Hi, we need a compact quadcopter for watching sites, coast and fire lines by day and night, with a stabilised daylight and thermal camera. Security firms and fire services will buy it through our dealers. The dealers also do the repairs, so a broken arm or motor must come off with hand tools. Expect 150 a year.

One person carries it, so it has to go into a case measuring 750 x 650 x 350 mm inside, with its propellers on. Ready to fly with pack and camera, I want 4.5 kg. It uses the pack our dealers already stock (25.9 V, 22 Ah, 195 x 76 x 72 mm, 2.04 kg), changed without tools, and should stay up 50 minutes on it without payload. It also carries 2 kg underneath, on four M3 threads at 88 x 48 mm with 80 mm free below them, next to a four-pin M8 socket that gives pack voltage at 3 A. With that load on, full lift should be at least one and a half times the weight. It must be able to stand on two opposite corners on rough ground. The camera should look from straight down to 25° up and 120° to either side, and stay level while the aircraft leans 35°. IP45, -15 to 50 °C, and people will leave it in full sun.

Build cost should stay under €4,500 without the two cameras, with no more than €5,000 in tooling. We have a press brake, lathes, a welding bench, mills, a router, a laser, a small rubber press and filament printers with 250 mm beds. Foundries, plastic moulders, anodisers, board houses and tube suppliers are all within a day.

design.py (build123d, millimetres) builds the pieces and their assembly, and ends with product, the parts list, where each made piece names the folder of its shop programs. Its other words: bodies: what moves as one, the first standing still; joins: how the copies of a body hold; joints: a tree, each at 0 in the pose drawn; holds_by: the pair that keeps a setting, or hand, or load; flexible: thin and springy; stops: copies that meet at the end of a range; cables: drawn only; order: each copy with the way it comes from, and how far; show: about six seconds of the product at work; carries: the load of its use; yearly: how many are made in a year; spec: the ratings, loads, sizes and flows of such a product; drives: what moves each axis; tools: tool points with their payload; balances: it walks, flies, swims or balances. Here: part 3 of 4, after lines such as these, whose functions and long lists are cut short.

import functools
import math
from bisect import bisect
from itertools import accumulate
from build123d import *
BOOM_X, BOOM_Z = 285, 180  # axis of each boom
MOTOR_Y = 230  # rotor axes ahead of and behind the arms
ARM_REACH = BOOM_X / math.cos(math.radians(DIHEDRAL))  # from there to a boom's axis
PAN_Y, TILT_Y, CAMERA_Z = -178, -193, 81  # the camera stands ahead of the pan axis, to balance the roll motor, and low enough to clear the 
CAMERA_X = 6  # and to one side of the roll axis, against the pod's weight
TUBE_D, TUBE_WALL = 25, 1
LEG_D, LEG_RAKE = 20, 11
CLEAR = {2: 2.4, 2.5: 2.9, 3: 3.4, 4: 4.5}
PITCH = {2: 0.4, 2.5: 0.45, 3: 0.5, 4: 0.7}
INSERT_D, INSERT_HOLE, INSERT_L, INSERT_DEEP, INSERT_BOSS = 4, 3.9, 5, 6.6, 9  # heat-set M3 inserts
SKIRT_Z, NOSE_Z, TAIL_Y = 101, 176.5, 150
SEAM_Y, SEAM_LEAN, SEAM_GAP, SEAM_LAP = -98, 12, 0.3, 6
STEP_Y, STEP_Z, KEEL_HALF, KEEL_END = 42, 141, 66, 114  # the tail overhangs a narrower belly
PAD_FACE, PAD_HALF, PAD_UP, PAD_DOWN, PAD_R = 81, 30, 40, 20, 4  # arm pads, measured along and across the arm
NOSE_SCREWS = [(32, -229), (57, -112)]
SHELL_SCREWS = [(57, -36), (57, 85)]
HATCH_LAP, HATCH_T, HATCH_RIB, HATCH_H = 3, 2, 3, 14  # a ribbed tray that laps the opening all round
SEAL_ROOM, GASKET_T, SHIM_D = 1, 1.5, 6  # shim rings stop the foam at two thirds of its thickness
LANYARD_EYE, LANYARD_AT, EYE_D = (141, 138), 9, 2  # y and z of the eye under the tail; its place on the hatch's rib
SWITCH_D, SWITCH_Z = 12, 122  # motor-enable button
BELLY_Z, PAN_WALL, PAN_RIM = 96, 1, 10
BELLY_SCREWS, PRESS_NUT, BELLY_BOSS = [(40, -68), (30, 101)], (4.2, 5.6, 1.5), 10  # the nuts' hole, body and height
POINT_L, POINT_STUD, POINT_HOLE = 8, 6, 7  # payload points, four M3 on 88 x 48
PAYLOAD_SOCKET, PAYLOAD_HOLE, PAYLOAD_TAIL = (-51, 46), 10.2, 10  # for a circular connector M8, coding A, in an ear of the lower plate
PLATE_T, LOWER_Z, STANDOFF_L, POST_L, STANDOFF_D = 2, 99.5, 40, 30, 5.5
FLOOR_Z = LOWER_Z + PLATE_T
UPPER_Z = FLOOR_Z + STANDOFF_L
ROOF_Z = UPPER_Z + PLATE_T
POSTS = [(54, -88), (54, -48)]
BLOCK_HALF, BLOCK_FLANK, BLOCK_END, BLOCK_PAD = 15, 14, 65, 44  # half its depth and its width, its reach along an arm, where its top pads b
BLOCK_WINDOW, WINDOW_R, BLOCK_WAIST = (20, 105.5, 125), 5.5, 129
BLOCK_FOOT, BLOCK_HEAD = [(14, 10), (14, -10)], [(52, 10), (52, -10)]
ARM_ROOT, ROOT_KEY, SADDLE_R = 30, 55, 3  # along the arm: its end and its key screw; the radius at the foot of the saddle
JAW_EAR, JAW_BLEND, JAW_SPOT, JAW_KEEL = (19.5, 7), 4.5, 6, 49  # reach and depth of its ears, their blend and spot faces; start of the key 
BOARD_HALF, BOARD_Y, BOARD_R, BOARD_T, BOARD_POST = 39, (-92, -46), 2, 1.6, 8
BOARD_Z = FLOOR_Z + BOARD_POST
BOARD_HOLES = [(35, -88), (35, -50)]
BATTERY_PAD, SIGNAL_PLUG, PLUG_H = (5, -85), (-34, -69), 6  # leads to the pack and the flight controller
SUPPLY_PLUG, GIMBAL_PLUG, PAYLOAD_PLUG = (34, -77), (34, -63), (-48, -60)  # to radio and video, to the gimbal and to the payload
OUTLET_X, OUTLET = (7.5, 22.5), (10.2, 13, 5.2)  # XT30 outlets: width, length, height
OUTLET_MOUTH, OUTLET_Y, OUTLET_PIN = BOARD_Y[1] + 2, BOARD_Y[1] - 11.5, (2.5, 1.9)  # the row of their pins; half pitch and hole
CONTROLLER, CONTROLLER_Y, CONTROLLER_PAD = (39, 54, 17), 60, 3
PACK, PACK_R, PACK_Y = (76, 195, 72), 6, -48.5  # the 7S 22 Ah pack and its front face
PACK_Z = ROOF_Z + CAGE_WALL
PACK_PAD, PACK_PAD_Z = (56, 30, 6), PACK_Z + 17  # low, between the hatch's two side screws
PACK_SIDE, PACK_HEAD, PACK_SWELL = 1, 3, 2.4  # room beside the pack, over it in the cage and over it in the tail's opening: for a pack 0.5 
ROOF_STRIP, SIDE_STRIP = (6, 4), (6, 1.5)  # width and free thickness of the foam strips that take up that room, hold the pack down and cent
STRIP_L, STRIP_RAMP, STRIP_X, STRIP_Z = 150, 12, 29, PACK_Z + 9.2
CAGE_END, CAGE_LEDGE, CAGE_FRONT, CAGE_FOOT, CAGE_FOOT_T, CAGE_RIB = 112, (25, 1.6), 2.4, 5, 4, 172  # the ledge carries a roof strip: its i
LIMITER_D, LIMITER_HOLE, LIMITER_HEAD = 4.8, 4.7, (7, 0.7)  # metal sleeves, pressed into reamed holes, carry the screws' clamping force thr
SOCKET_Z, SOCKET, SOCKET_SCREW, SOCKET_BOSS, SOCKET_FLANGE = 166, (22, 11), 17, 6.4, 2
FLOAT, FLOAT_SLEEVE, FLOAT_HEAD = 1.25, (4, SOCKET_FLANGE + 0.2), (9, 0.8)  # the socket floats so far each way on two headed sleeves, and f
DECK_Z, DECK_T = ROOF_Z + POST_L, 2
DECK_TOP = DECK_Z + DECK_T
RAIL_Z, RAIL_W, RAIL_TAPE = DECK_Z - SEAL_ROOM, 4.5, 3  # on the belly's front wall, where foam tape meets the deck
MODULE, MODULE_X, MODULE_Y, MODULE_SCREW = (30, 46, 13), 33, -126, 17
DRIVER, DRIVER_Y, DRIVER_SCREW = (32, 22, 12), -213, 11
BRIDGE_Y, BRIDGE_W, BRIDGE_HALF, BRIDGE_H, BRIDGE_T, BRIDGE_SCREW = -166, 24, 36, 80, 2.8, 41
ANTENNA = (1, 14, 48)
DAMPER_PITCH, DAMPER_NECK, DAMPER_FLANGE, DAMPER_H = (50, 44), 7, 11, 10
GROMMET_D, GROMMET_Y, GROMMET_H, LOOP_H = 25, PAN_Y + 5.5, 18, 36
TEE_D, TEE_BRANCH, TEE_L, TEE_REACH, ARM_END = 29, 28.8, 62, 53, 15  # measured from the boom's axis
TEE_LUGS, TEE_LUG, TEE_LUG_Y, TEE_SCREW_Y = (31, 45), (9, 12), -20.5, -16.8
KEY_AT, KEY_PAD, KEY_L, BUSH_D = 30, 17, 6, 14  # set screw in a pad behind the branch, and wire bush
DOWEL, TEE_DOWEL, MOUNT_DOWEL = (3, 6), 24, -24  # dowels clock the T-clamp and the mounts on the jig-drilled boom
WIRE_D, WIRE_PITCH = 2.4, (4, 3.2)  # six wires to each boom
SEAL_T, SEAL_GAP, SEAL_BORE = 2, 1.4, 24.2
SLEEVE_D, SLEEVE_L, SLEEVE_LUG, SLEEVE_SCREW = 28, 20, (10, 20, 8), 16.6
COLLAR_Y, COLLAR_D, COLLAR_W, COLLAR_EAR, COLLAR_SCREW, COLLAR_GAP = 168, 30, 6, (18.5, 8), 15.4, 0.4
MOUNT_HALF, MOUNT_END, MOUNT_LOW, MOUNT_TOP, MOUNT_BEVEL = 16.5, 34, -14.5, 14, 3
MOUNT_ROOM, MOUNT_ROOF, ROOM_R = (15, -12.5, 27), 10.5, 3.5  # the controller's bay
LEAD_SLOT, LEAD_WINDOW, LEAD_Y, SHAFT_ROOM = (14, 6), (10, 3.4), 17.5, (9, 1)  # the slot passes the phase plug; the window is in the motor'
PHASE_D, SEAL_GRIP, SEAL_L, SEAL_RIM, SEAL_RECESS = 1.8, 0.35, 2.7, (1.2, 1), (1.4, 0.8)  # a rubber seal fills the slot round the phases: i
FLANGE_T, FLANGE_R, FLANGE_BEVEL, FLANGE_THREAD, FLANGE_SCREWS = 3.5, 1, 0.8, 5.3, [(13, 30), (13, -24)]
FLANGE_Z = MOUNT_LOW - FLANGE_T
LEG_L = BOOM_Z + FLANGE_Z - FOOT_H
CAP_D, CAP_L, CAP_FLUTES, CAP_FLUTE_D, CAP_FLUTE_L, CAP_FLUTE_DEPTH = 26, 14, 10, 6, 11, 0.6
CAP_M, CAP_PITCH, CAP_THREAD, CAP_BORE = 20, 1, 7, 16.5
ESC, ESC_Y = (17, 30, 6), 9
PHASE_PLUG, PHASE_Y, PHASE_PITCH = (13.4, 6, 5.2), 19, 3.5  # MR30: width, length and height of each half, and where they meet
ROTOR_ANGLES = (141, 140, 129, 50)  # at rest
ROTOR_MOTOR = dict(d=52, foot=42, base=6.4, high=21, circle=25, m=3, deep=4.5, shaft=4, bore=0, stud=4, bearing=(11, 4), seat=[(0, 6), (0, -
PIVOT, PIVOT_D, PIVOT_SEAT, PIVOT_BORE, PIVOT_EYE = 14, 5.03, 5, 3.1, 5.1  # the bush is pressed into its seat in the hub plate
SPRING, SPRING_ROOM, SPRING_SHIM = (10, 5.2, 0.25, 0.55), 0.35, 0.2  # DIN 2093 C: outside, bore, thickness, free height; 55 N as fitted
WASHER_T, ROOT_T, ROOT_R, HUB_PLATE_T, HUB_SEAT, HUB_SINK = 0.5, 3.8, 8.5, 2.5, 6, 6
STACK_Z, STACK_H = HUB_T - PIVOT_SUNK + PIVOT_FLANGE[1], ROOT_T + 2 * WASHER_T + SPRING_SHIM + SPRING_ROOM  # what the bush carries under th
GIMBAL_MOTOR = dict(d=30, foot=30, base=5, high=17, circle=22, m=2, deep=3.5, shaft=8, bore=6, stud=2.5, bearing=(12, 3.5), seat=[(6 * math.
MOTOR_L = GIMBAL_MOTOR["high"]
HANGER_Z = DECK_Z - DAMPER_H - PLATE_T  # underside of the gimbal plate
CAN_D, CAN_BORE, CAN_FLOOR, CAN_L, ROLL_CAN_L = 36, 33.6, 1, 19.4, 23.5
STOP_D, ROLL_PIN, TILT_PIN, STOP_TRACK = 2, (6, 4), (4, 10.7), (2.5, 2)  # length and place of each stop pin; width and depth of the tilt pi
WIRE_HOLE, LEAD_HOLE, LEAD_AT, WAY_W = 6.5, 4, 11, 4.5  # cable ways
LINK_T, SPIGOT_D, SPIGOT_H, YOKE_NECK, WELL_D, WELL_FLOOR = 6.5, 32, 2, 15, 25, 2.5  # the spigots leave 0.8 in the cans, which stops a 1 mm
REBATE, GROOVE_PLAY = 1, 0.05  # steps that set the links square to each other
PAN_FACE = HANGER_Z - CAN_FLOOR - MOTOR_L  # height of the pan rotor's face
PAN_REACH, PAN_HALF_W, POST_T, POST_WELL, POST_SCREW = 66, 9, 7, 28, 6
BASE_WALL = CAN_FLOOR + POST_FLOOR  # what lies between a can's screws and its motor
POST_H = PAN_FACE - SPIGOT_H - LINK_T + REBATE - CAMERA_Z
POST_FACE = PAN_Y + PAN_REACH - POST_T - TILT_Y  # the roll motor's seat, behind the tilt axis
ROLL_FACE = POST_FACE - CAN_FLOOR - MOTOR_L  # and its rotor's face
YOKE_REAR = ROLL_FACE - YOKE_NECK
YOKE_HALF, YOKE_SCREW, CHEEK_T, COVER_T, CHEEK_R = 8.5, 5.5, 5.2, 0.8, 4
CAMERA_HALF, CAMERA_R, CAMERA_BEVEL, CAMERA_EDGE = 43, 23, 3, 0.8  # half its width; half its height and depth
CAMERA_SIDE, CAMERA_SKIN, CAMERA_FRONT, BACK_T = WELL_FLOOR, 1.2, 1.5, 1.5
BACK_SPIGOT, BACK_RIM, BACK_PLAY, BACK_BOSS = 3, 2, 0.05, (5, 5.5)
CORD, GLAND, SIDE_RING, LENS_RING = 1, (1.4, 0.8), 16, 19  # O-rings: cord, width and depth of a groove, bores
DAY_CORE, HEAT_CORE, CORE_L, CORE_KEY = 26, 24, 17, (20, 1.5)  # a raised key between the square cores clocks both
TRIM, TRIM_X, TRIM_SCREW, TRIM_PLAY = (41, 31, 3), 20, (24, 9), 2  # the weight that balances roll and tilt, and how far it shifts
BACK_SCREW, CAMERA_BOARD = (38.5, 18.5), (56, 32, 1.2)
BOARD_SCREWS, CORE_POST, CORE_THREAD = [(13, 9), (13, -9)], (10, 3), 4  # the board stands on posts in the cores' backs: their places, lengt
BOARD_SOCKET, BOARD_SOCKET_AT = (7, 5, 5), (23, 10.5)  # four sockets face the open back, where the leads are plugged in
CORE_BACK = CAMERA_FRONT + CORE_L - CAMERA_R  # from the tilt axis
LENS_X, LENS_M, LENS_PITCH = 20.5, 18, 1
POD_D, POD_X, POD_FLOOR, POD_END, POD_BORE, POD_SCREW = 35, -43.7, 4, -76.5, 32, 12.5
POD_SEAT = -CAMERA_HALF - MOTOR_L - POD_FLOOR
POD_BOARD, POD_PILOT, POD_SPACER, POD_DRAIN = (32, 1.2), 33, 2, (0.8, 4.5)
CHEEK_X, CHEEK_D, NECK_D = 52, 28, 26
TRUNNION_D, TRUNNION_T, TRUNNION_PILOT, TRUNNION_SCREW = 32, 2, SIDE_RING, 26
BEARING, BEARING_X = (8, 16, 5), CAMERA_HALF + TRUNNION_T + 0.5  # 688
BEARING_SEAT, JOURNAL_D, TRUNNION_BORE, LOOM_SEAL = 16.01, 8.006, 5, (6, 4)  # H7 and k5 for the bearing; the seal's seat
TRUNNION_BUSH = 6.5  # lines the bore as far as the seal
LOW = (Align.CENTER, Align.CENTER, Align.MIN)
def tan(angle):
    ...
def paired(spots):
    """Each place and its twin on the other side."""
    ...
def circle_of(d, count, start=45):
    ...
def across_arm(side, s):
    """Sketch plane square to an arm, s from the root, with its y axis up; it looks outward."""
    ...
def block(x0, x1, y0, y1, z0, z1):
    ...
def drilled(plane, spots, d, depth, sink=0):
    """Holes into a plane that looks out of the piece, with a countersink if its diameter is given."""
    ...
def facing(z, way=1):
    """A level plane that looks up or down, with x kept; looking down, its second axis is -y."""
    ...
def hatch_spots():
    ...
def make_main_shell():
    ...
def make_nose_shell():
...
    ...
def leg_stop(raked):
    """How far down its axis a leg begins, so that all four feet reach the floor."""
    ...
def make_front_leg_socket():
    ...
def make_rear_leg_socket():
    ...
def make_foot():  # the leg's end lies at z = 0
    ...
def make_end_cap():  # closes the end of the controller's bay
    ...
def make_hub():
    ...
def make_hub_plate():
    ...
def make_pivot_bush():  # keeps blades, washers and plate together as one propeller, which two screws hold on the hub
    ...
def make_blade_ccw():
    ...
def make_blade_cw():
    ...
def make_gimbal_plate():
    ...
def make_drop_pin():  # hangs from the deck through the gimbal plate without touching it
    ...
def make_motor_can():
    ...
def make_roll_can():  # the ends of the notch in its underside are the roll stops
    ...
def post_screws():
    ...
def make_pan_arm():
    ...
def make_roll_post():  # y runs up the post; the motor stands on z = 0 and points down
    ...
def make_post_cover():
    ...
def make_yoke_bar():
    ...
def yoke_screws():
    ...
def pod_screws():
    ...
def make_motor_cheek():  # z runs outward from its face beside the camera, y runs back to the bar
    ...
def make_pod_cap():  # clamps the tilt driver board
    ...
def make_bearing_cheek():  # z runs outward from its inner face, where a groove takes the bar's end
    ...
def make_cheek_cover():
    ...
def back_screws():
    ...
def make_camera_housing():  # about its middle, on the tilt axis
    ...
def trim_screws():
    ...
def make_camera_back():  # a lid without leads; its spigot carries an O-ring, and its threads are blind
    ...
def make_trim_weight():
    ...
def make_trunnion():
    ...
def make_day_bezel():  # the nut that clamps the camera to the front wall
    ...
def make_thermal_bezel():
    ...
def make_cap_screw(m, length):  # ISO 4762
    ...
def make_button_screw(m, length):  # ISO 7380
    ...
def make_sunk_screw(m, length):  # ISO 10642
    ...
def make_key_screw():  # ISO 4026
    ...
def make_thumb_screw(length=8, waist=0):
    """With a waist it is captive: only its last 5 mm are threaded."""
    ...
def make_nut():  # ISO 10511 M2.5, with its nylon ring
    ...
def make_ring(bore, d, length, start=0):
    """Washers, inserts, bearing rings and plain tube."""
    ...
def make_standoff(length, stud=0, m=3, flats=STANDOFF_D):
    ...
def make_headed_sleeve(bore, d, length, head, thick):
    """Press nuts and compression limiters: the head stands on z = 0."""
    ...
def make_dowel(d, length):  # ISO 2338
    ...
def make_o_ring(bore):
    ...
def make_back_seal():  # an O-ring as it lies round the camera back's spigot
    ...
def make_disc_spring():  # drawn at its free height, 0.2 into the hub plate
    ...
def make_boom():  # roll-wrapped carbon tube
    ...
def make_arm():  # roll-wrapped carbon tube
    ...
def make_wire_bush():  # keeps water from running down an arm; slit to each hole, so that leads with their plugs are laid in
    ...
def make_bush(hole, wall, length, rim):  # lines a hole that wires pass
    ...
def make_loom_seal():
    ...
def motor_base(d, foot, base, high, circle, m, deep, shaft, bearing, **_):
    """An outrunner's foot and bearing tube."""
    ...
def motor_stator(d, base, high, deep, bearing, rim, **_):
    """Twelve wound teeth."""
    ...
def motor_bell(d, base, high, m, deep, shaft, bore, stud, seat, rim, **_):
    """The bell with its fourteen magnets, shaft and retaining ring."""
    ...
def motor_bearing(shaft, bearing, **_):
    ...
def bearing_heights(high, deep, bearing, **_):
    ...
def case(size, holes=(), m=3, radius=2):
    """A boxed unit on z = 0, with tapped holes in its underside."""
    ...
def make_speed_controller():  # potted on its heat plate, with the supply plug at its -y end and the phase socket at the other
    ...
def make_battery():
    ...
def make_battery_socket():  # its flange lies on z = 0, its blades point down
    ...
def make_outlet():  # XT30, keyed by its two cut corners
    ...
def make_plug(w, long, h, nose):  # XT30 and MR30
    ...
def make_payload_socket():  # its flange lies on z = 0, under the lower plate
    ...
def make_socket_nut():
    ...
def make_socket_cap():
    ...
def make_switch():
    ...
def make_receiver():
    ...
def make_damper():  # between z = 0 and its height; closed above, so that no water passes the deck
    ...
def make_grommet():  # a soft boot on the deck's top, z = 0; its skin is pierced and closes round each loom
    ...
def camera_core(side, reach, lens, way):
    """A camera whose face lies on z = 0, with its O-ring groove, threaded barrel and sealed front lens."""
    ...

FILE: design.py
def make_camera_board():  # its parts and sockets look toward +z
    (w, h, t), (x, y) = CAMERA_BOARD, BOARD_SOCKET_AT
    with BuildPart() as board:
        Box(w, h, t, align=LOW)
        add(block(-7, 7, -7, 7, t, t + 2))
        with Locations(*[(*spot, t) for spot in paired([(x, y), (x, -y)])]):
            Box(*BOARD_SOCKET, align=LOW)
        add(drilled(facing(t), paired(BOARD_SCREWS), CLEAR[2], t), mode=Mode.SUBTRACT)
    return board.part


def make_tilt_driver():  # on two soldered spacers; loom and motor leads come through it to their sockets
    top = POD_SPACER + POD_BOARD[1]
    with BuildPart() as board:
        add(make_ring(WIRE_HOLE, *POD_BOARD, POD_SPACER))
        with Locations(*pod_screws()):
            Cylinder(2, POD_SPACER, align=LOW)
        add([block(-5, 5, -11, -7, top, top + 5), block(-10, -6.5, 4.5, 10.5, top, top + 5), block(4.5, 9.5, 3, 9, top, top + 1.5)])
        add([*drilled(facing(top), pod_screws(), CLEAR[2], top), *drilled(facing(top), [(0, LEAD_AT)], WIRE_HOLE, top)], mode=Mode.SUBTRACT)
    return board.part


# ---------------------------------------------------------------- where the pieces stand
X, Y, Z = Vector(1, 0, 0), Vector(0, 1, 0), Vector(0, 0, 1)
SIDES = (1, -1)
CORNERS = [(1, -1), (-1, -1), (1, 1), (-1, 1)]
ROTORS = ["front left", "front right", "rear left", "rear right"]
SPIN = [side * end for side, end in CORNERS]  # 1: anticlockwise from above; the front left propeller has the hand that makes the torques cancel
CROSS = Vector(0, TILT_Y, CAMERA_Z)  # of the roll and tilt axes
EYE = CROSS + X * CAMERA_X  # the middle of the camera


def frame(origin, z, y):
    return Plane(origin, x_dir=y.cross(z), z_dir=z).location


def each(places, spots, z=0, down=False):
    """Places at spots of each given place's xy plane, turned over if they look down."""
    return [place * Pos(x, y, z) * Rot(180 * down, 0, 0) for place in places for x, y in spots]


HERE, CENTRE = [Location()], [(0, 0)]
MOUNTS = [Pos(side * BOOM_X, end * MOTOR_Y, BOOM_Z) * Rot(0, 0, 90 - 90 * end) for side, end in CORNERS]
MOTORS = each(MOUNTS, CENTRE, MOUNT_TOP)
BELLS = [Pos(side * BOOM_X, end * MOTOR_Y, BOOM_Z + MOUNT_TOP) * Rot(0, 0, angle) for (side, end), angle in zip(CORNERS, ROTOR_ANGLES)]
HUBS = each(BELLS, CENTRE, ROTOR_MOTOR["high"])
PIVOTS = [hub * Rot(0, 0, turn) * Pos(PIVOT, 0, STACK_Z) for hub in HUBS for turn in (0, 180)]
LEGS = [mount * leg_axis(end > 0).offset(leg_stop(end > 0)).location for mount, (_, end) in zip(MOUNTS, CORNERS)]
COLLARS = [frame((side * BOOM_X, end * COLLAR_Y, BOOM_Z), -Y, Z) for side, end in CORNERS]
ARM_WAYS = [across_arm(side, 0).z_dir for side in SIDES]
ARM_UPS = [across_arm(side, 0).y_dir for side in SIDES]
TEES = [Plane((side * BOOM_X, 0, BOOM_Z), x_dir=-way, z_dir=up * -side).location for side, way, up in zip(SIDES, ARM_WAYS, ARM_UPS)]

TEE_BOLTS = [Location(((tee * Pos(x, TEE_SCREW_Y, 0)).position)) * frame((0, 0, 0), up, Y) for tee, up in zip(TEES, ARM_UPS) for x in TEE_LUGS]
SLEEVES = [across_arm(side, PAD_FACE + SEAL_GAP).location for side in SIDES]
SLEEVE_BOLTS = [frame((sleeve * Pos(0, -SLEEVE_SCREW, SLEEVE_L - SLEEVE_LUG[2] / 2)).position, Y, Z) for sleeve in SLEEVES]
TAIL = frame((0, TAIL_Y, 0), Y, Z)
CAGE_FACE = frame((0, PACK_Y - SOCKET_BOSS, SOCKET_Z), -Y, Z)
PAYLOAD = Pos(*PAYLOAD_SOCKET, LOWER_Z) * Rot(180, 0, 0)
OUTLET_SPOTS = paired([(x, OUTLET_MOUTH) for x in OUTLET_X])
BRIDGE = Pos(0, BRIDGE_Y, DECK_TOP)
PAN_CAN = frame((0, PAN_Y, HANGER_Z), -Z, Y)
PAN_ARM = Pos(0, PAN_Y, PAN_FACE - SPIGOT_H - LINK_T)
ROLL_POST = frame(CROSS + Y * POST_FACE, Y, Z)
ROLL_CAN = frame(CROSS + Y * POST_FACE, -Y, Z)
YOKE = frame(CROSS + Y * (YOKE_REAR - LINK_T), Y, -Z)
MOTOR_CHEEK = frame(EYE + X * POD_X, -X, Y)
POD = frame(EYE + X * POD_SEAT, -X, Y)
BEARING_CHEEK = frame(EYE + X * CHEEK_X, X, Y)
TRUNNION = frame(EYE + X * CAMERA_HALF, X, Y)
CAMERA_BACK = frame(EYE + Y * (CAMERA_R - BACK_T), Y, Z)
CORE_BACKS = frame(EYE + Y * CORE_BACK, Y, Z)
TILT_ROTOR = frame(EYE - X * CAMERA_HALF, -X, Y)
DAY, HEAT = (frame(EYE + Vector(side * LENS_X, -CAMERA_R, 0), -Y, Z) for side in (-1, 1))
GIMBAL_MOTORS = [PAN_CAN * Pos(0, 0, CAN_FLOOR), ROLL_CAN * Pos(0, 0, CAN_FLOOR), frame(EYE - X * (CAMERA_HALF + MOTOR_L), X, Y)]
BASE_SPOTS, SEAT_SPOTS = circle_of(GIMBAL_MOTOR["circle"], 4), GIMBAL_MOTOR["seat"]

if __name__ == "__main__":
    m3x5, m3x6, m3x8, m3x12, m3x14 = (make_button_screw(3, length) for length in (5, 6, 8, 12, 14))
    m2x5, m2x6, m2x10 = (make_cap_screw(2, length) for length in (5, 6, 10))
    flange_screw, hub_screw, root_screw = make_button_screw(2.5, 8), make_cap_screw(3, 10), make_cap_screw(3, 14)
    collar_screw, tee_screw, sleeve_screw = (make_cap_screw(2.5, length) for length in (20, 16, 14))
    trunnion_screw, cheek_screw, pod_screw = (make_sunk_screw(2, length) for length in (5, 10, 16))
    nut, thumb, captive, key, insert = make_nut(), make_thumb_screw(), make_thumb_screw(20, 2.3), make_key_screw(), make_ring(3, INSERT_D, INSERT_L, -INSERT_L)
    standoff, post, board_post, point = make_standoff(STANDOFF_L), make_standoff(POST_L), make_standoff(BOARD_POST), make_standoff(POINT_L, POINT_STUD)
    limiter, press_nut = make_headed_sleeve(3.2, LIMITER_D, CAGE_FOOT_T, *LIMITER_HEAD), make_headed_sleeve(3, PRESS_NUT[0] + 0.06, PRESS_NUT[2], *PRESS_NUT[1:])
    loom_bush, loom_seal, drop_pin = make_bush(GIMBAL_MOTOR["bore"], 0.4, WELL_FLOOR, 0.9), make_loom_seal(), make_drop_pin()
    base_bush, lead_bush = (make_bush(hole, 0.4, BASE_WALL, 0.6) for hole in (WIRE_HOLE, LEAD_HOLE))
    side_ring, lens_ring, dowel, root_cap, phase_seal = make_o_ring(SIDE_RING), make_o_ring(LENS_RING), make_dowel(*DOWEL), make_root_cap(), make_phase_seal()
    washer, spring, spring_shim, pivot = make_ring(5.3, 10, WASHER_T), make_disc_spring(), make_ring(5.1, 10, SPRING_SHIM), make_pivot_bush()
    core_post, float_sleeve = make_standoff(*CORE_POST, 2, 4), make_headed_sleeve(3.1, *FLOAT_SLEEVE, *FLOAT_HEAD)
    roof_strip, side_strip = make_strip(ROOF_STRIP), make_strip(SIDE_STRIP)
    shim, phase_plug = make_ring(3.1, SHIM_D, SEAL_ROOM), make_plug(*PHASE_PLUG, 4)
    boom, arm, leg, foot = make_boom(), make_arm(), make_ring(LEG_D - 2 * TUBE_WALL, LEG_D, LEG_L), make_foot()
    tee, bush, sleeve, seal, collar = make_t_clamp(), make_wire_bush(), make_root_sleeve(), make_arm_seal(), make_collar_half()
    mount, front_socket, rear_socket, cap, esc = make_motor_mount(), make_front_leg_socket(), make_rear_leg_socket(), make_end_cap(), make_speed_controller()
    hub, hub_plate, ccw, cw = make_hub(), make_hub_plate(), make_blade_ccw(), make_blade_cw()
    base, stator, bell, bearing = (make(**ROTOR_MOTOR) for make in (motor_base, motor_stator, motor_bell, motor_bearing))
    small_base, small_stator, small_bell, small_bearing = (make(**GIMBAL_MOTOR) for make in (motor_base, motor_stator, motor_bell, motor_bearing))
    outlet, plug, damper, antenna = make_outlet(), make_plug(OUTLET[0], 8, OUTLET[2], 5.5), make_damper(), block(-ANTENNA[0] / 2, ANTENNA[0] / 2, -ANTENNA[1] / 2, ANTENNA[1] / 2, 0, ANTENNA[2])
    radio, cipher, video = (case(MODULE, [(0, MODULE_SCREW), (0, -MODULE_SCREW)]) for _ in range(3))
    assembly = Compound(children=[
        Pos(0, 0, LOWER_Z) * make_lower_plate(),  # Lower plate-1
        *[p * press_nut for p in each(HERE, paired(BELLY_SCREWS), FLOOR_Z)],  # Press nut
        Location() * make_centre_block(),  # Centre block-1
        Pos(0, 0, UPPER_Z) * make_upper_plate(),  # Upper plate-1
        *[p * standoff for p in each(HERE, standoff_spots(), FLOOR_Z)],  # Standoff
        *[p * m3x6 for p in each(HERE, [*paired(BLOCK_FOOT), *standoff_spots((0, 3)), *paired(BOARD_HOLES)], LOWER_Z, True)],  # Lower plate screw
        *[p * point for p in each(HERE, standoff_spots((1, 2)), LOWER_Z, True)],  # Payload point
        *[p * m3x8 for p in each(HERE, paired(BLOCK_HEAD), ROOF_Z)],  # Block screw
        *[p * board_post for p in each(HERE, paired(BOARD_HOLES), FLOOR_Z)],  # Board post
        Pos(0, 0, BOARD_Z) * make_power_board(),  # Power board-1
        *[p * m3x5 for p in each(HERE, paired(BOARD_HOLES), BOARD_Z + BOARD_T)],  # Board screw
        *[p * outlet for p in each(HERE, OUTLET_SPOTS, BOARD_Z + BOARD_T)],  # Motor outlet
        *[p * plug for p in each(HERE, OUTLET_SPOTS, BOARD_Z + BOARD_T)],  # Motor plug
        Pos(0, CONTROLLER_Y, FLOOR_Z) * make_controller_pad(),  # Controller pad-1
        Pos(0, CONTROLLER_Y, FLOOR_Z + CONTROLLER_PAD) * case(CONTROLLER),  # Flight controller-1
        Location() * make_battery_cage(),  # Battery cage-1
        *[p * limiter for p in each(HERE, standoff_spots(), ROOF_Z + CAGE_FOOT_T)],  # Cage sleeve
        *[p * m3x12 for p in each(HERE, standoff_spots(), ROOF_Z + CAGE_FOOT_T + LIMITER_HEAD[1])],  # Cage screw
        *[p * insert for p in each([CAGE_FACE], paired([(SOCKET_SCREW, 0)]))],  # Cage insert
        CAGE_FACE * make_battery_socket(),  # Battery socket-1
        *[p * float_sleeve for p in each([CAGE_FACE], paired([(SOCKET_SCREW, 0)]), FLOAT_SLEEVE[1])],  # Socket sleeve
        *[p * m3x8 for p in each([CAGE_FACE], paired([(SOCKET_SCREW, 0)]), FLOAT_SLEEVE[1] + FLOAT_HEAD[1])],  # Socket screw
        *[frame((side * STRIP_X, PACK_Y + 2, PACK_Z + PACK[2] + PACK_HEAD), -Z, Y) * roof_strip for side in SIDES],  # Roof strip
        *[frame((side * (PACK[0] / 2 + PACK_SIDE), PACK_Y + 2, STRIP_Z), X * -side, Y) * side_strip for side in SIDES],  # Side strip
        Pos(0, PACK_Y, PACK_Z) * make_battery(),  # Battery-1
        *[p * post for p in each(HERE, paired(POSTS), ROOF_Z)],  # Deck post
        *[p * m3x6 for p in each(HERE, paired(POSTS), UPPER_Z, True) + each(HERE, paired(POSTS), DECK_TOP)],  # Post screw
        Pos(0, 0, DECK_Z) * make_nose_deck(),  # Nose deck-1
        Pos(MODULE_X, MODULE_Y, DECK_TOP) * radio,  # Radio-1
        Pos(0, MODULE_Y, DECK_TOP) * cipher,  # Encryption module-1
        Pos(-MODULE_X, MODULE_Y, DECK_TOP) * video,  # Video processor-1
        Pos(0, DRIVER_Y, DECK_TOP) * case(DRIVER, paired([(DRIVER_SCREW, 0)])),  # Gimbal controller-1
        BRIDGE * make_receiver_bridge(),  # Receiver bridge-1
        *[p * insert for p in each([BRIDGE], paired([(BRIDGE_SCREW, 0)]), 0, True)],  # Bridge insert
        BRIDGE * Pos(0, 0, BRIDGE_H) * make_receiver(),  # Satellite receiver-1
        *[p * antenna for p in each([BRIDGE], paired([(BRIDGE_HALF + ANTENNA[0] / 2, 0)]), 22)],  # Antenna
        *[p * m3x6 for p in each(HERE, [*module_spots(), *paired([(DRIVER_SCREW, DRIVER_Y), (BRIDGE_SCREW, BRIDGE_Y)])], DECK_Z, True)],  # Deck screw
        Pos(0, GROMMET_Y, DECK_TOP) * make_grommet(),  # Grommet-1
        Rot(0, 0, 90) * make_main_shell(),  # Main shell-1
        *[p * insert for p in each(HERE, paired(SHELL_SCREWS), ROOF_Z, True) + each([TAIL], hatch_spots())],  # Shell insert
        *[p * m3x8 for p in each(HERE, paired(SHELL_SCREWS), UPPER_Z, True)],  # Shell screw
        frame((0, KEEL_END, SWITCH_Z), Y, Z) * make_switch(),  # Enable switch-1
        Rot(0, 0, 90) * make_belly_pan(),  # Belly pan-1
        Pos(0, SEAM_Y + RAIL_W, RAIL_Z) * make_rail_seal(),  # Rail seal-1
        Location() * make_belly_seal(),  # Belly seal-1
        *[p * m3x8 for p in each(HERE, paired(BELLY_SCREWS), BELLY_Z, True)],  # Belly screw
        PAYLOAD * make_payload_socket(),  # Payload socket-1
        Pos(*PAYLOAD_SOCKET, FLOOR_Z) * make_socket_nut(),  # Payload socket nut-1
        PAYLOAD * make_socket_seal(),  # Socket seal-1
        PAYLOAD * Pos(0, 0, 8) * make_socket_cap(),  # Payload socket cap-1
        Pos(0, 0, DECK_TOP) * make_nose_gasket(),  # Nose gasket-1
        Location() * make_nose_shell(),  # Nose shell-1
        Location() * make_seam_seal(),  # Seam seal-1
        *[p * insert for p in each(HERE, paired(NOSE_SCREWS), NOSE_Z, True)],  # Nose insert
        TAIL * Pos(0, 0, SEAL_ROOM - GASKET_T) * make_hatch_gasket(),  # Hatch gasket-1
        TAIL * Pos(0, PACK_PAD_Z, SEAL_ROOM - PACK_PAD[2]) * make_pack_pad(),  # Pack pad-1
        TAIL * Pos(0, 0, SEAL_ROOM) * make_hatch(),  # Hatch-1
        *[p * shim for p in each(HERE, paired(NOSE_SCREWS), DECK_TOP) + each([TAIL], hatch_spots())],  # Gasket stop
        *[p * thumb for p in each(HERE, paired(NOSE_SCREWS), DECK_Z, True)],  # Thumb screw
        *[p * insert for p in each([TAIL], hatch_spots(), SEAL_ROOM + HATCH_H)],  # Hatch insert
        *[p * captive for p in each([TAIL], hatch_spots(), SEAL_ROOM + HATCH_H)],  # Hatch screw
        *[across_arm(side, ARM_ROOT).location * Rot(0, 0, 90 - 90 * side) * arm for side in SIDES],  # Arm
        *[across_arm(side, 0).location * root_cap for side in SIDES],  # Root cap
        *[p * root_screw for p in each([under_arm(side, 0, JAW_EAR[1]).location for side in SIDES], jaw_spots())],  # Root screw
        *[under_arm(side, ROOT_KEY, KEY_PAD).location * key for side in SIDES],  # Root key screw
        *[across_arm(side, PAD_FACE).location * seal for side in SIDES],  # Arm seal
        *[p * sleeve for p in SLEEVES],  # Root sleeve
        *[p * sleeve_screw for p in each(SLEEVE_BOLTS, CENTRE, SLEEVE_LUG[0] / 2)],  # Sleeve screw
        *[p * nut for p in each(SLEEVE_BOLTS, CENTRE, -SLEEVE_LUG[0] / 2, True)],  # Sleeve nut
        *[p * tee for p in TEES],  # T-clamp
        *[p * frame((ARM_END, 0, 0), X, Z) * bush for p in TEES],  # Wire bush
        *[p * frame((KEY_AT, KEY_PAD, 0), Y, Z) * key for p in TEES],  # Key screw
        *[p * tee_screw for p in each(TEE_BOLTS, CENTRE, TEE_LUG[1] / 2)],  # Clamp screw
        *[p * nut for p in each(TEE_BOLTS, CENTRE, -TEE_LUG[1] / 2, True)],  # Clamp nut
        *[p * Rot(90 * side, 0, 0) * boom for p, side in zip(TEES, SIDES)],  # Boom
        *[p * frame((TEE_D / 2 - 0.1, TEE_DOWEL, 0), -X, Z) * dowel for p in TEES],  # Clamp dowel
        *[p * dowel for p in each(MOUNTS, [(0, MOUNT_DOWEL)], MOUNT_LOW)],  # Mount dowel
        *[p * Rot(0, 0, turn) * collar for p in COLLARS for turn in (0, 180)],  # Collar half
        *[p * collar_screw for p in each([c * Rot(-90, 0, 0) for c in COLLARS], paired([(COLLAR_SCREW, 0)]), COLLAR_EAR[1])],  # Collar screw
        *[p * nut for p in each([c * Rot(-90, 0, 0) for c in COLLARS], paired([(COLLAR_SCREW, 0)]), -COLLAR_EAR[1], True)],  # Collar nut
        *[p * mount for p in MOUNTS],  # Motor mount
        *[p * frame((0, MOUNT_END, 0), Y, Z) * cap for p in MOUNTS],  # End cap
        *[p * front_socket for p in MOUNTS[:2]],  # Front leg socket
        *[p * rear_socket for p in MOUNTS[2:]],  # Rear leg socket
        *[p * flange_screw for p in each(MOUNTS, paired(FLANGE_SCREWS), FLANGE_Z, True)],  # Flange screw
        *[p * esc for p in each(MOUNTS, [(0, ESC_Y)], MOUNT_LOW)],  # Speed controller
        *[p * phase_plug for p in each(MOUNTS, [(0, PHASE_Y)], MOUNT_LOW + ESC[2])],  # Phase plug
        *[p * phase_seal for p in each(MOTORS, [(0, LEAD_Y)])],  # Phase seal
        *[p * leg for p in LEGS],  # Leg
        *[p * foot for p in each(LEGS, CENTRE, LEG_L, True)],  # Foot
        *[p * base for p in MOTORS],  # Motor base
        *[p * stator for p in MOTORS],  # Motor stator
        *[p * Pos(0, 0, z) * bearing for p in MOTORS for z in bearing_heights(**ROTOR_MOTOR)],  # Motor bearing
        *[p * bell for p in BELLS],  # Motor bell
        *[p * m3x8 for p in each(MOUNTS, circle_of(ROTOR_MOTOR["circle"], 4), MOUNT_ROOF, True)],  # Motor screw
        *[p * hub for p in HUBS],  # Hub
        *[p * hub_screw for p in each(HUBS, ROTOR_MOTOR["seat"], HUB_SEAT)],  # Hub screw
        *[p * Pos(0, 0, z) * washer for p in PIVOTS for z in (0, WASHER_T + ROOT_T)],  # Blade washer
        *[p * Pos(0, 0, WASHER_T + ROOT_T / 2) * cw for k, p in enumerate(PIVOTS) if SPIN[k // 2] < 0],  # Blade CW
        *[p * Pos(0, 0, WASHER_T + ROOT_T / 2) * ccw for k, p in enumerate(PIVOTS) if SPIN[k // 2] > 0],  # Blade CCW
        *[p * hub_plate for p in each(HUBS, CENTRE, STACK_Z + STACK_H)],  # Hub plate
        *[p * spring_shim for p in each(PIVOTS, CENTRE, ROOT_T + 2 * WASHER_T)],  # Spring shim
        *[p * spring for p in each(PIVOTS, CENTRE, STACK_H - SPRING_ROOM)],  # Disc spring
        *[p * pivot for p in PIVOTS],  # Pivot bush
        *[p * m3x14 for p in each(PIVOTS, CENTRE, STACK_H + HUB_PLATE_T)],  # Pivot screw
        *[p * damper for p in each(HERE, damper_spots(), DECK_Z - DAMPER_H)],  # Damper
        Pos(0, PAN_Y, HANGER_Z) * make_gimbal_plate(),  # Gimbal plate-1
        *[p * drop_pin for p in each(HERE, drop_spots(), DECK_Z)],  # Drop pin
        *[p * m3x6 for p in each(HERE, drop_spots(), DECK_TOP)],  # Drop pin screw
        PAN_CAN * make_motor_can(),  # Motor can-1
        ROLL_CAN * make_roll_can(),  # Roll can-1
        *[p * small_base for p in GIMBAL_MOTORS],  # Gimbal motor base
        *[p * small_stator for p in GIMBAL_MOTORS],  # Gimbal motor stator
        *[p * Pos(0, 0, z) * small_bearing for p in GIMBAL_MOTORS for z in bearing_heights(**GIMBAL_MOTOR)],  # Gimbal motor bearing
        *[p * small_bell for p in GIMBAL_MOTORS],  # Gimbal motor bell
        *[p * m2x6 for p in each(GIMBAL_MOTORS[:2], BASE_SPOTS, -BASE_WALL, True)],  # Can screw
        *[p * m2x5 for p in each([POD], BASE_SPOTS, -2.2)],  # Tilt base screw
        *[p * m2x5 for p in each(GIMBAL_MOTORS, SEAT_SPOTS, MOTOR_L + WELL_FLOOR)],  # Rotor screw
        *[p * loom_bush for p in each(GIMBAL_MOTORS[:2], CENTRE, MOTOR_L + WELL_FLOOR)],  # Loom bush
        *[p * base_bush for p in each(GIMBAL_MOTORS[:2], CENTRE, -BASE_WALL, True) + each([POD], CENTRE)],  # Base bush
        *[p * lead_bush for p in each(GIMBAL_MOTORS[:2], [(0, LEAD_AT)], -BASE_WALL, True) + each([POD], [(0, LEAD_AT)])],  # Lead bush
        *[p * loom_seal for p in each(GIMBAL_MOTORS[2:], CENTRE, MOTOR_L + WELL_FLOOR) + each([TRUNNION], CENTRE, -CAMERA_SIDE, True)],  # Loom seal
        PAN_ARM * make_pan_arm(),  # Pan arm-1
        *[p * m2x10 for p in each([PAN_ARM], post_screws(), LINK_T)],  # Pan arm screw
        ROLL_POST * make_roll_post(),  # Roll post-1
        ROLL_POST * Pos(0, 0, POST_T) * make_post_cover(),  # Post cover-1
        YOKE * make_yoke_bar(),  # Yoke bar-1
        YOKE * frame((0, CAN_D / 2, LINK_T + YOKE_NECK - ROLL_PIN[1]), -Y, Z) * make_dowel(STOP_D, ROLL_PIN[0]),  # Roll stop-1
        MOTOR_CHEEK * make_motor_cheek(),  # Motor cheek-1
        BEARING_CHEEK * make_bearing_cheek(),  # Bearing cheek-1
        *[p * cheek_screw for p in each([MOTOR_CHEEK, BEARING_CHEEK], yoke_screws(), CHEEK_T)],  # Cheek screw
        BEARING_CHEEK * Pos(0, 0, CHEEK_T) * make_cheek_cover(),  # Cheek cover-1
        POD * make_tilt_driver(),  # Tilt driver-1
        POD * make_pod_cap(),  # Pod cap-1
        *[p * pod_screw for p in each([POD], pod_screws(), POD_SEAT - POD_END)],  # Pod screw
        Pos(EYE) * make_camera_housing(),  # Camera housing-1
        TRUNNION * make_trunnion(),  # Trunnion-1
        TRUNNION * Pos(TILT_PIN[1], 0, 0) * make_dowel(STOP_D, TILT_PIN[0]),  # Tilt stop-1
        *[p * side_ring for p in each([TILT_ROTOR, TRUNNION], CENTRE, -GLAND[1] / 2)],  # Side seal
        TRUNNION * Pos(0, 0, BEARING_X + BEARING[2] - CAMERA_HALF) * make_bush(TRUNNION_BORE, 0.4, TRUNNION_BUSH, 0.6),  # Trunnion bush-1
        *[p * trunnion_screw for p in each([TRUNNION], circle_of(TRUNNION_SCREW, 4), TRUNNION_T)],  # Trunnion screw
        TRUNNION * Pos(0, 0, BEARING_X - CAMERA_HALF) * make_ring(BEARING[0], 10.6, BEARING[2]),  # Bearing inner ring-1
        TRUNNION * Pos(0, 0, BEARING_X - CAMERA_HALF) * make_ring(10.7, *BEARING[1:]),  # Bearing outer ring-1
        DAY * Pos(0, 0, -CAMERA_FRONT) * camera_core(DAY_CORE, 6, 8, -1),  # Daylight camera-1
        HEAT * Pos(0, 0, -CAMERA_FRONT) * camera_core(HEAT_CORE, 8, 10, 1),  # Thermal camera-1
        *[p * lens_ring for p in each([DAY, HEAT], CENTRE, -CAMERA_FRONT - GLAND[1] / 2)],  # Lens seal
        DAY * make_day_bezel(),  # Day bezel-1
        HEAT * make_thermal_bezel(),  # Thermal bezel-1
        *[p * core_post for p in each([CORE_BACKS], paired(BOARD_SCREWS))],  # Core post
        CORE_BACKS * Pos(0, 0, CORE_POST[0]) * make_camera_board(),  # Camera board-1
        *[p * m2x5 for p in each([CORE_BACKS], paired(BOARD_SCREWS), CORE_POST[0] + CAMERA_BOARD[2])],  # Camera board screw
        CAMERA_BACK * make_camera_back(),  # Camera back-1
        CAMERA_BACK * Pos(0, 0, -BACK_SPIGOT / 2) * make_back_seal(),  # Back seal-1
        *[p * m2x5 for p in each([CAMERA_BACK], back_screws(), BACK_T)],  # Back screw
        CAMERA_BACK * Pos(0, 0, BACK_T) * make_trim_weight(),  # Trim weight-1
        *[p * m2x6 for p in each([CAMERA_BACK], trim_screws(), BACK_T + TRIM[2])],  # Trim screw
    ])


# ---------------------------------------------------------------- the product
def some(name, first, last=None):
    return [f"{name}-{k}" for k in range(first, (last or first) + 1)]


def share(name, k, count):
    """The copies that fall to the k-th of several like units."""
    return some(name, k * count + 1, (k + 1) * count)


def put(copies, way=None, travel=30, **more):
    return {"put": [copies] if isinstance(copies, str) else copies, **({"from": list(way), "travel": travel} if way is not None else {}), **more}


def group(name, *steps):
    return {"group": name, "steps": list(steps)}


def made(name, material, finish, **more):
    return {name: {"folder": name.lower().replace(" ", "_").replace("-", "_"), "material": material, "finish": finish, **more}}


def bought(what, material, finish, grams, threads=()):
    return {"bought": what, "material": material, "finish": finish, "grams": grams, **({"threads": list(threads)} if threads else {})}


def holes(spots, m, z0, z1):
    return [{"male": False, "d": m, "pitch": PITCH[m], "from": [x, y, z0], "to": [x, y, z1]} for x, y in spots]


def stud(d, pitch, z0, z1, male=True):
    return [{"male": male, "d": d, "pitch": pitch, "from": [0, 0, z0], "to": [0, 0, z1]}]


def motor_pieces(name, what, sizes, grams):
    deep, high = sizes["deep"], sizes["high"]
    return {
        f"{name} base": bought(what, "aluminium 7075", BLACK, grams[0], holes(circle_of(sizes["circle"], 4), sizes["m"], 0, deep)),
        f"{name} stator": bought(what, "copper on silicon steel", "copper", grams[1]),
        f"{name} bearing": bought(what, "bearing steel", "steel", grams[2]),
        f"{name} bell": bought(what, "aluminium, steel and magnets", BLACK, grams[3], holes(sizes["seat"], sizes["m"], high, high - deep)),
    }


def motor_copies(name, k):
    return [f"{name} base-{k + 1}", f"{name} stator-{k + 1}", *share(f"{name} bearing", k, 2), f"{name} bell-{k + 1}"]


def wire(d, colour, corners, radius, bodies=()):
    """A cable along straight runs with round bends; bodies names what carries each corner."""
    spots, through = [Vector(*p) if not isinstance(p, Vector) else p for p in corners], []
    ways = [(b - a).normalized() for a, b in zip(spots, spots[1:])]
    for k, spot in enumerate(spots):
        before, after = ways[max(k - 1, 0)], ways[min(k, len(ways) - 1)]
        back = radius * tan(before.get_angle(after) / 2)
        stations = [(spot - before * back, before), (spot + after * back, after)] if back > 0.05 else [(spot, after)]
        through += [[bodies[k] if bodies else "frame", [round(v, 2) for v in p], [round(v, 3) for v in way]] for p, way in stations]
    return {"d": d, "finish": f"{colour} rubber", "through": through}

def rotor_wires(k):
    """Supply pair and signal lead to one speed controller, and its three phases."""
    side, end = CORNERS[k]
    outlet, z = side * OUTLET_X[end < 0], BOARD_Z + BOARD_T + OUTLET[2] / 2
    in_arm = lambda s, y, up: across_arm(side, s).origin + Y * end * y + across_arm(side, s).y_dir * up
    in_mount = lambda x, y, z: (MOUNTS[k] * Pos(x, y, z)).position
    plug_y, cables = ESC_Y - ESC[1] / 2, []
    for colour, pole, up in (("red", 1, WIRE_PITCH[1]), ("black", -1, 0), ("white", 0, -WIRE_PITCH[1])):
        if pole:
            x = outlet + OUTLET_PIN[0] * pole
            lane = side * min(abs(x), BLOCK_WINDOW[0] - WINDOW_R + 1.5 * pole * side)
            turn = in_arm(abs(lane), 4.5, up)
            start = [(x, BOARD_Y[1] + 10, z), (x, BOARD_Y[1] + 14, z), (lane, -BLOCK_HALF - 3, turn.Z), (lane, turn.Y, turn.Z)]
        else:
            x, turn = side * (13 + 2 * end), in_arm(13, 4.5, up)
            face = CONTROLLER_Y - CONTROLLER[1] / 2
            start = [(x, face, turn.Z), (x, turn.Y, turn.Z)]
        boom = [in_arm(ARM_ROOT + 2, 4.5, up), in_arm(BLOCK_END + 5, 4.5, up), in_arm(ARM_REACH - 45, WIRE_PITCH[0] / 2, up), in_arm(ARM_REACH, WIRE_PITCH[0] / 2, up), in_arm(ARM_REACH, 30, up)]
        slack = [in_mount(x, 20 * step - 180, up) for step, x in enumerate((0, 11, -11, 11, -11, 11, 0))]  # lets the controller come out with the leg's flange
        cables.append(wire(WIRE_D, colour, [*start, *boom, *slack, in_mount(3.5 * pole, -42, -4.5), in_mount(3.5 * pole, plug_y, -4.5)], 8))
    level, bight = MOUNT_LOW + ESC[2] + PHASE_PLUG[2] / 2, MOUNT_END + CAP_L - 4
    for phase in (-1, 0, 1):  # looped in the end cap, so that their plug reaches below the open bay
        x = phase * PHASE_PITCH
        loop = [(x, PHASE_Y + PHASE_PLUG[1], level), (x, bight, level), (x, bight, -level), (x, LEAD_Y, -level), (x, LEAD_Y, MOUNT_TOP + ROTOR_MOTOR["base"] + 1)]
        cables.append(wire(PHASE_D, "black", [in_mount(*spot) for spot in loop], 5.6))
    return cables


def body_wires():
    top, shelf = BOARD_Z + BOARD_T, DECK_TOP + MODULE[2] / 2
    rear, front, roof = MODULE_Y + MODULE[1] / 2, MODULE_Y - MODULE[1] / 2, DECK_TOP + MODULE[2]
    face, lid = CONTROLLER_Y - CONTROLLER[1] / 2, FLOOR_Z + CONTROLLER_PAD + CONTROLLER[2]
    over, driver = (BLOCK_WAIST + UPPER_Z) / 2, DECK_TOP + DRIVER[2]
    cables = [wire(5, colour, [(x, PACK_Y - SOCKET_BOSS - 8, SOCKET_Z), (x, BATTERY_PAD[1], SOCKET_Z), (x, BATTERY_PAD[1], top)], 19) for colour, x in (("red", BATTERY_PAD[0]), ("black", -BATTERY_PAD[0]))]
    (sx, sy), (px, py), (gx, gy), (ax, ay), plug = SIGNAL_PLUG, SUPPLY_PLUG, GIMBAL_PLUG, PAYLOAD_PLUG, top + PLUG_H
    (ox, oy), tail, (eye_y, eye_z), rib = PAYLOAD_SOCKET, LOWER_Z + PAYLOAD_TAIL, LANYARD_EYE, TAIL_Y + SEAL_ROOM + LANYARD_AT
    rise = lambda y, to: [(px, y, plug), (px, y, plug + 5), (27, to, UPPER_Z - 5)]  # inward, well clear of the upper plate's edge
    cables += [
        wire(2.5, "grey", [(sx, sy, plug - 2), (sx, sy, 127), (0, -40, 127), (0, -20, 122), (0, 14, 122), (0, 24, 117), (0, face, 117)], 9),
        wire(2, "grey", [(0, KEEL_END - 16, SWITCH_Z), (0, 95, SWITCH_Z), (0, 90, 119), (0, face + CONTROLLER[1], 119)], 7.5),
        wire(2.5, "grey", [(14, 40, lid), (14, 40, over), (14, -72, over), (14, -72, shelf), (10, rear + 8, shelf), (10, rear, shelf)], 9),
        wire(2.5, "grey", [(-14, 40, lid), (-14, 40, over), (-14, -72, over), (-14, -72, 205), (-14, -128, 215), (-8, -128, DECK_TOP + BRIDGE_H + 5), (-8, BRIDGE_Y + 20.5, DECK_TOP + BRIDGE_H + 5)], 9),
        wire(2, "grey", [(-18, 46, lid), (-18, 46, over), (-18, -76, over), (-18, -76, 199), (-10, DRIVER_Y, 199), (-10, DRIVER_Y, driver)], 8),
        wire(3.2, "red", [*rise(gy, gy), (27, gy, 188), (22, gy - 20, 200), (10, DRIVER_Y, 200), (10, DRIVER_Y, driver)], 10),
        wire(2.5, "red", [*rise(py - 2, py - 2), (27, py - 2, shelf), (27, rear, shelf)], 9),
        wire(2.5, "red", [*rise(py + 2, py + 9), (27, py + 9, 188), (-28, py + 9, 188), (-28, py - 12, shelf), (-28, rear, shelf)], 9),
        wire(2.5, "red", [(ax, ay, plug), (ax, ay, 128), (-24, -36, over), (-24, 30, over), (-36, oy, over), (ox - 1.5, oy, over), (ox - 1.5, oy, tail)], 8),
        wire(2, "grey", [(ox + 1.5, oy, tail), (ox + 1.5, oy, 117), (ox + 1.5, oy + 26, 117), (-CONTROLLER[0] / 2, oy + 26, 117)], 7),
        wire(1.2, "black", [(0, rib, PACK_Z - 1), (0, rib, 112), (-8, eye_y, 112), (-8, eye_y, eye_z), (2, eye_y, eye_z)], 4),  # the hatch's lanyard, coated wire rope
        *[wire(2, "blue", [(side * 26, MODULE_Y, roof), (side * 26, MODULE_Y, roof + 8), (side * 5, MODULE_Y, roof + 8), (side * 5, MODULE_Y, roof)], 7.5) for side in SIDES],
        wire(1.8, "blue", [(-22, front + 4, roof), (-22, front + 4, 204), (0, DRIVER_Y, 204), (0, DRIVER_Y, driver)], 7),
        wire(1.2, "black", [(44, front + 8, roof), (44, front + 8, 204), (BRIDGE_HALF + 1.4, BRIDGE_Y + 14, 204), (BRIDGE_HALF + 1.4, BRIDGE_Y + 5, 204)], 5),
        wire(1.2, "black", [(36, front + 8, roof), (36, front + 8, 210), (-BRIDGE_HALF - 1.4, front + 8, 210), (-BRIDGE_HALF - 1.4, BRIDGE_Y + 5, 210)], 5),
    ]
    return cables


def gimbal_wires():
    """Looms from the gimbal controller through the soft boot and the hollow shafts; they twist in the length between boot and pan arm."""
    on_pan = lambda x, y, z: Vector(x, PAN_Y + y, z)
    at, on_roll = (lambda x, y, z: EYE + Vector(x, y, z)), (lambda x, y: CROSS + Vector(x, y, 0))
    plate, arm, low, high = HANGER_Z + PLATE_T, CAMERA_Z + POST_H - REBATE + 2.3, DECK_TOP + 6, DECK_TOP + LOOP_H
    inlet, post, bar, cheek = DRIVER_Y + DRIVER[1] / 2 - PAN_Y, PAN_REACH - 2.4, YOKE_REAR - LINK_T + 2.3, CHEEK_X + 3.4
    driver, (lane, seat), board = POD_SEAT - POD_SPACER - POD_BOARD[1] - 3.2, BOARD_SOCKET_AT, CORE_BACK + CORE_POST[0] + CAMERA_BOARD[2] + BOARD_SOCKET[2] - 0.7
    bight, mouth = CAMERA_BOARD[1] / 2 + 3.5, seat + BOARD_SOCKET[1] / 2
    to_board = lambda side, way: [at(side * lane, 0, 0), at(side * lane, 0, way * bight), at(side * lane, board, way * bight), at(side * lane, board, way * mouth)]  # round the board's edge to its back
    loop = lambda x, y: [on_pan(x, inlet, low), on_pan(x, inlet + 6.5, low), on_pan(x, inlet + 6.5, high), on_pan(x, y, high)]
    drop = lambda x: [*loop(x, 0), on_pan(x, 0, plate), on_pan(x, 0, arm), on_pan(x, post, arm)]
    carried = [*["frame"] * 5, "pan", "pan"]
    return [
        wire(1.6, "black", [on_pan(3, inlet, low), on_pan(3, inlet + 6.5, low), on_pan(3, inlet + 6.5, high + 3), on_pan(0, LEAD_AT, high + 3), on_pan(0, LEAD_AT, plate - 3)], 5.5),
        wire(1.6, "black", [*drop(1), on_pan(0.7, post, CAMERA_Z + LEAD_AT), on_pan(0, PAN_REACH - POST_T - 1.6, CAMERA_Z + LEAD_AT)], 5.6, [*carried, "pan", "pan"]),
        wire(1.8, "black", [*drop(-1), on_pan(-1, post, CAMERA_Z), on_roll(-1, ROLL_FACE + 8), on_roll(-1, bar), at(cheek, bar, 0), at(cheek, 0, 0), at(CAMERA_HALF + 2, 0, 0), *to_board(1, -1)], 5.45,
             [*carried, "pan", "pan", "roll", "roll", "roll", *["tilt"] * 5]),
        wire(1.8, "black", [*to_board(-1, -1)[::-1], at(-CAMERA_HALF, 0, 0), at(driver, 0, 0), at(driver, -7, 0)], 5.45, [*["tilt"] * 5, "roll", "roll"]),
        wire(1.6, "black", [at(POD_SEAT + POD_FLOOR, LEAD_AT, 0), at(driver, LEAD_AT, 0), at(driver, 8, -6.5)], 5, ["roll"] * 3),
        *[wire(1.5, "orange", [at(side * lane, CORE_BACK, 2), at(side * lane, 0.5, 2), *to_board(side, 1)[1:]], 4.8, ["tilt"] * 5) for side in SIDES],
    ]


def corner_steps(k):
    """Motor, leg with its controller, and cap of a mount that is already on its boom; the leads are plugged in before the flange goes up."""
    end, n = CORNERS[k][1], k + 1
    socket = f"Front leg socket-{n}" if end < 0 else f"Rear leg socket-{n - 2}"
    down = leg_axis(end > 0).z_dir
    leg = group(f"leg {n}", put(socket), put(f"Leg-{n}", down), put(f"Foot-{n}", down), put(f"Speed controller-{n}", Z), put(f"Phase plug-{n}", Y * end))
    return leg, [put(f"Phase seal-{n}", Z), put(motor_copies("Motor", k), Z), put(share("Motor screw", k, 4), -Z, 40), put(f"@leg {n}", -Z), put(share("Flange screw", k, 4), -Z), put(f"End cap-{n}", Y * end)]


def side_steps(j):
    """One boom with its T-clamp, corners and arm; its finished leads are drawn in once the bonds have cured."""
    n, way, up = j + 1, ARM_WAYS[j], ARM_UPS[j]
    collars = [step for k in (j, j + 2) for step in (put(f"Collar half-{2 * k + 1}", Z), put(f"Collar half-{2 * k + 2}", -Z), put(share("Collar screw", k, 2), Z), put(share("Collar nut", k, 2), -Z))]
    (front_leg, front), (rear_leg, rear) = corner_steps(j), corner_steps(j + 2)
    return [
        front_leg, rear_leg,
        group(f"side {n}", put(f"Boom-{n}"), put(f"T-clamp-{n}", Y, 260), put(f"Clamp dowel-{n}", -way), put(f"Motor mount-{n}", -Y), put(f"Motor mount-{n + 2}", Y), put([f"Mount dowel-{n}", f"Mount dowel-{n + 2}"], -Z),
              put(f"Wire bush-{n}", -way, 50), *front, *rear, *collars,
              put(f"Arm-{n}", -way, 50), put(f"Key screw-{n}", Y), put(share("Clamp screw", j, 2), up), put(share("Clamp nut", j, 2), -up),
              put(f"Root sleeve-{n}", -way, 90), put(f"Sleeve screw-{n}", Y), put(f"Sleeve nut-{n}", -Y), put(f"Arm seal-{n}", -way, 70)),
        put(f"@side {n}", way, 70), put(f"Root key screw-{n}", -up, 50), put(share("Root screw", j, 4)[:2], -up, 50),  # then all four of the cap's screws are tightened crosswise
    ]


BLADES = [f"Blade {'CCW' if SPIN[k // 2] > 0 else 'CW'}-{sum(SPIN[i // 2] == SPIN[k // 2] for i in range(k + 1))}" for k in range(8)]
FOLDS = [f"{ROTORS[k // 2]} blade {k % 2 + 1}" for k in range(8)]
WASHERS = [share("Blade washer", k, 2) for k in range(8)]


def propeller_steps(k):
    """A propeller is pressed together and balanced on the bench, and goes on as one."""
    n, pair = k + 1, (2 * k, 2 * k + 1)
    stack = [share("Disc spring", k, 2), share("Spring shim", k, 2), [WASHERS[i][1] for i in pair], [BLADES[i] for i in pair], [WASHERS[i][0] for i in pair], share("Pivot bush", k, 2)]
    return [group(f"propeller {n}", put(f"Hub plate-{n}"), *[put(layer, -Z) for layer in stack]),
            put(f"Hub-{n}", Z), put(share("Hub screw", k, 2), Z), put(f"@propeller {n}", Z), put(share("Pivot screw", k, 2), Z)]


ALU, ASA, LAMINATE = "aluminium 6061-T6", "ASA", "phenolic laminate"
BLACK, BLUE, SHELL, CARBON, FOAM, DARK = "#1c1c1e anodised aluminium", "#27406e anodised aluminium", "#f0f0ec plastic", "#2b2b2c plastic", "black foam", "blackened steel"
BLADE_GREY = "#404041 plastic"
PAN_MOTOR, ROLL_MOTOR, TILT_MOTOR = (motor_copies("Gimbal motor", k) for k in range(3))
SCREWS = {
    "ISO7380 M3x5": ["Board screw"],
    "ISO7380 M3x6": ["Lower plate screw", "Post screw", "Deck screw", "Drop pin screw"],
    "ISO7380 M3x8": ["Block screw", "Socket screw", "Shell screw", "Motor screw", "Belly screw"],
    "ISO7380 M3x12": ["Cage screw"],
    "ISO7380 M2.5x8": ["Flange screw"],
    "ISO4762 M3x10": ["Hub screw"],
    "ISO4762 M3x14": ["Root screw"],
    "ISO4762 M2.5x14": ["Sleeve screw"],
    "ISO4762 M2.5x16": ["Clamp screw"],
    "ISO4762 M2.5x20": ["Collar screw"],
    "ISO10511 M2.5": ["Sleeve nut", "Clamp nut", "Collar nut"],
    "ISO4026 M4x6": ["Key screw", "Root key screw"],
    "ISO4762 M2x5": ["Tilt base screw", "Rotor screw", "Back screw", "Camera board screw"],
    "ISO4762 M2x6": ["Can screw", "Trim screw"],
    "ISO4762 M2x10": ["Pan arm screw"],
    "ISO10642 M2x5": ["Trunnion screw"],
    "ISO10642 M2x10": ["Cheek screw"],
    "ISO10642 M2x16": ["Pod screw"],
}
MODULE_HOLES = holes([(0, MODULE_SCREW), (0, -MODULE_SCREW)], 3, 0, 6)
CAP_THREADS = [{"male": False, "d": CAP_M, "pitch": CAP_PITCH, "from": [0, MOUNT_END, 0], "to": [0, MOUNT_ROOM[2], 0]}]

product = {
    "name": "H-frame surveillance quadcopter",
    "yearly": 150,
    "pieces": {
        **{k: v for name in ("Main shell", "Nose shell", "Belly pan", "Hatch", "Battery cage", "Receiver bridge") for k, v in made(name, ASA, SHELL).items()},
        **{k: v for name in ("Lower plate", "Upper plate", "Gimbal plate") for k, v in made(name, LAMINATE, CARBON).items()},
        **{k: v for name in ("Hatch gasket", "Nose gasket", "Pack pad", "Controller pad", "Arm seal", "Socket seal") for k, v in made(name, "foam", FOAM).items()},
        **{k: v for name in ("Centre block", "Root cap", "T-clamp", "Root sleeve", "Collar half", "Front leg socket", "Rear leg socket", "Motor can", "Roll can", "Drop pin", "Pan arm", "Roll post", "Post cover", "Yoke bar", "Motor cheek",
                             "Bearing cheek", "Cheek cover", "Pod cap", "Camera housing", "Camera back", "Trunnion", "Day bezel", "Thermal bezel") for k, v in made(name, ALU, BLACK).items()},
        **made("Nose deck", "aluminium 7075-T6", BLACK),
        **made("Motor mount", ALU, BLACK, threads=CAP_THREADS),
        **made("End cap", ALU, BLUE, threads=stud(CAP_M, CAP_PITCH, -2, -CAP_THREAD)),
        **made("Hub", ALU, BLUE),
        **made("Hub plate", ALU, BLUE),
        **made("Pivot bush", "stainless steel 303", "stainless steel"),
        **made("Trim weight", "mild steel S235", "black paint"),
        **{f"Blade {hand}": bought(f"carbon folding propeller blade 16 x 5.4, {hand}, root 3.8 with steel bush for a 5 mm pivot, rated 36 N a pair", "carbon fibre", BLADE_GREY, 13) for hand in ("CW", "CCW")},
        **made("Foot", "rubber EPDM", "black rubber"),
        **made("Phase seal", "rubber EPDM", "black rubber"),
        **made("Power board", "FR4", "green"),
        **{name: {"bought": size, "finish": DARK} for size, names in SCREWS.items() for name in names},
        "Pivot screw": {"bought": "ISO7380 M3x14", "finish": "bright zinc steel"},
        **{name: {"bought": "INSERT M3x5"} for name in ("Cage insert", "Bridge insert", "Shell insert", "Nose insert", "Hatch insert")},
        **{name: {"bought": f"ISO2338 {d}x{length}"} for name, d, length in (("Clamp dowel", *DOWEL), ("Mount dowel", *DOWEL), ("Roll stop", STOP_D, ROLL_PIN[0]), ("Tilt stop", STOP_D, TILT_PIN[0]))},
        **{name: {"bought": f"ORING {bore}x{CORD}"} for name, bore in (("Side seal", SIDE_RING), ("Lens seal", LENS_RING))},
        "Back seal": bought("O-ring 70 x 1, EPDM", "rubber EPDM", "black rubber", 0.2),
        **{name: bought(f"hexagon aluminium standoff M3 x {length}, 5.5 across flats, tapped through", "aluminium", BLACK, grams, holes(CENTRE, 3, 0, length))
           for name, length, grams in (("Standoff", STANDOFF_L, 2.1), ("Deck post", POST_L, 1.6), ("Board post", BOARD_POST, 0.4))},
        "Thumb screw": bought("knurled thumb screw M3 x 8, with collar, head 12 x 7.5, with locking patch", "aluminium", BLACK, 1.3, stud(3, 0.5, 0, -8)),
        "Hatch screw": bought("captive knurled thumb screw M3 x 20, thread 5 long, waist 2.3, head 12 x 7.5", "stainless steel", DARK, 3.7, stud(3, 0.5, -15, -20)),
        "Payload point": bought("male-female hexagon standoff M3 x 8 + 6, 5.5 across flats, stainless", "stainless steel", "stainless steel", 1.6, [*stud(3, 0.5, 0, -POINT_STUD), *stud(3, 0.5, POINT_L, 2, False)]),
        "Press nut": bought("broaching press nut M3 for laminate, hole 4.2", "stainless steel", "stainless steel", 0.3, stud(3, 0.5, PRESS_NUT[2], -PRESS_NUT[2], False)),
        "Cage sleeve": bought("headed compression limiter M3, 4.8 x 4, head 7", "aluminium", "aluminium", 0.2),
        "Socket sleeve": bought("flanged spacer M3 for float mounting, 4 x 2.2, flange 9", "stainless steel", "stainless steel", 0.4),
        **{name: bought(f"self-adhesive soft foam strip {wide} x {thick} with a slick PE face, 25 kPa at 25 %, cut to {STRIP_L}", "foam", FOAM, grams)
           for name, (wide, thick), grams in (("Roof strip", ROOF_STRIP, 0.7), ("Side strip", SIDE_STRIP, 0.3))},
        "Payload socket": bought("circular socket M8 A, 4 pins, panel, front mount, IP67, 30 V, 4 A", "brass, nickel plated", "nickel", 5.8, [*stud(10, 0.75, 0, -7), *stud(8, 1, 1, 8, False)]),
        "Payload socket nut": bought("thin panel nut M10 x 0.75, 12 across flats", "brass, nickel plated", "nickel", 1, stud(10, 0.75, 0, 2.5, False)),
        "Payload socket cap": bought("sealing screw cap M8 x 1 for a circular socket", "PA6", "black plastic", 0.4, stud(8, 1, 0, -5)),
        "Disc spring": {**bought("disc spring DIN 2093 C, 10 x 5.2 x 0.25, 58 N, stainless", "stainless spring steel", "stainless steel", 0.11), "flexible": True},
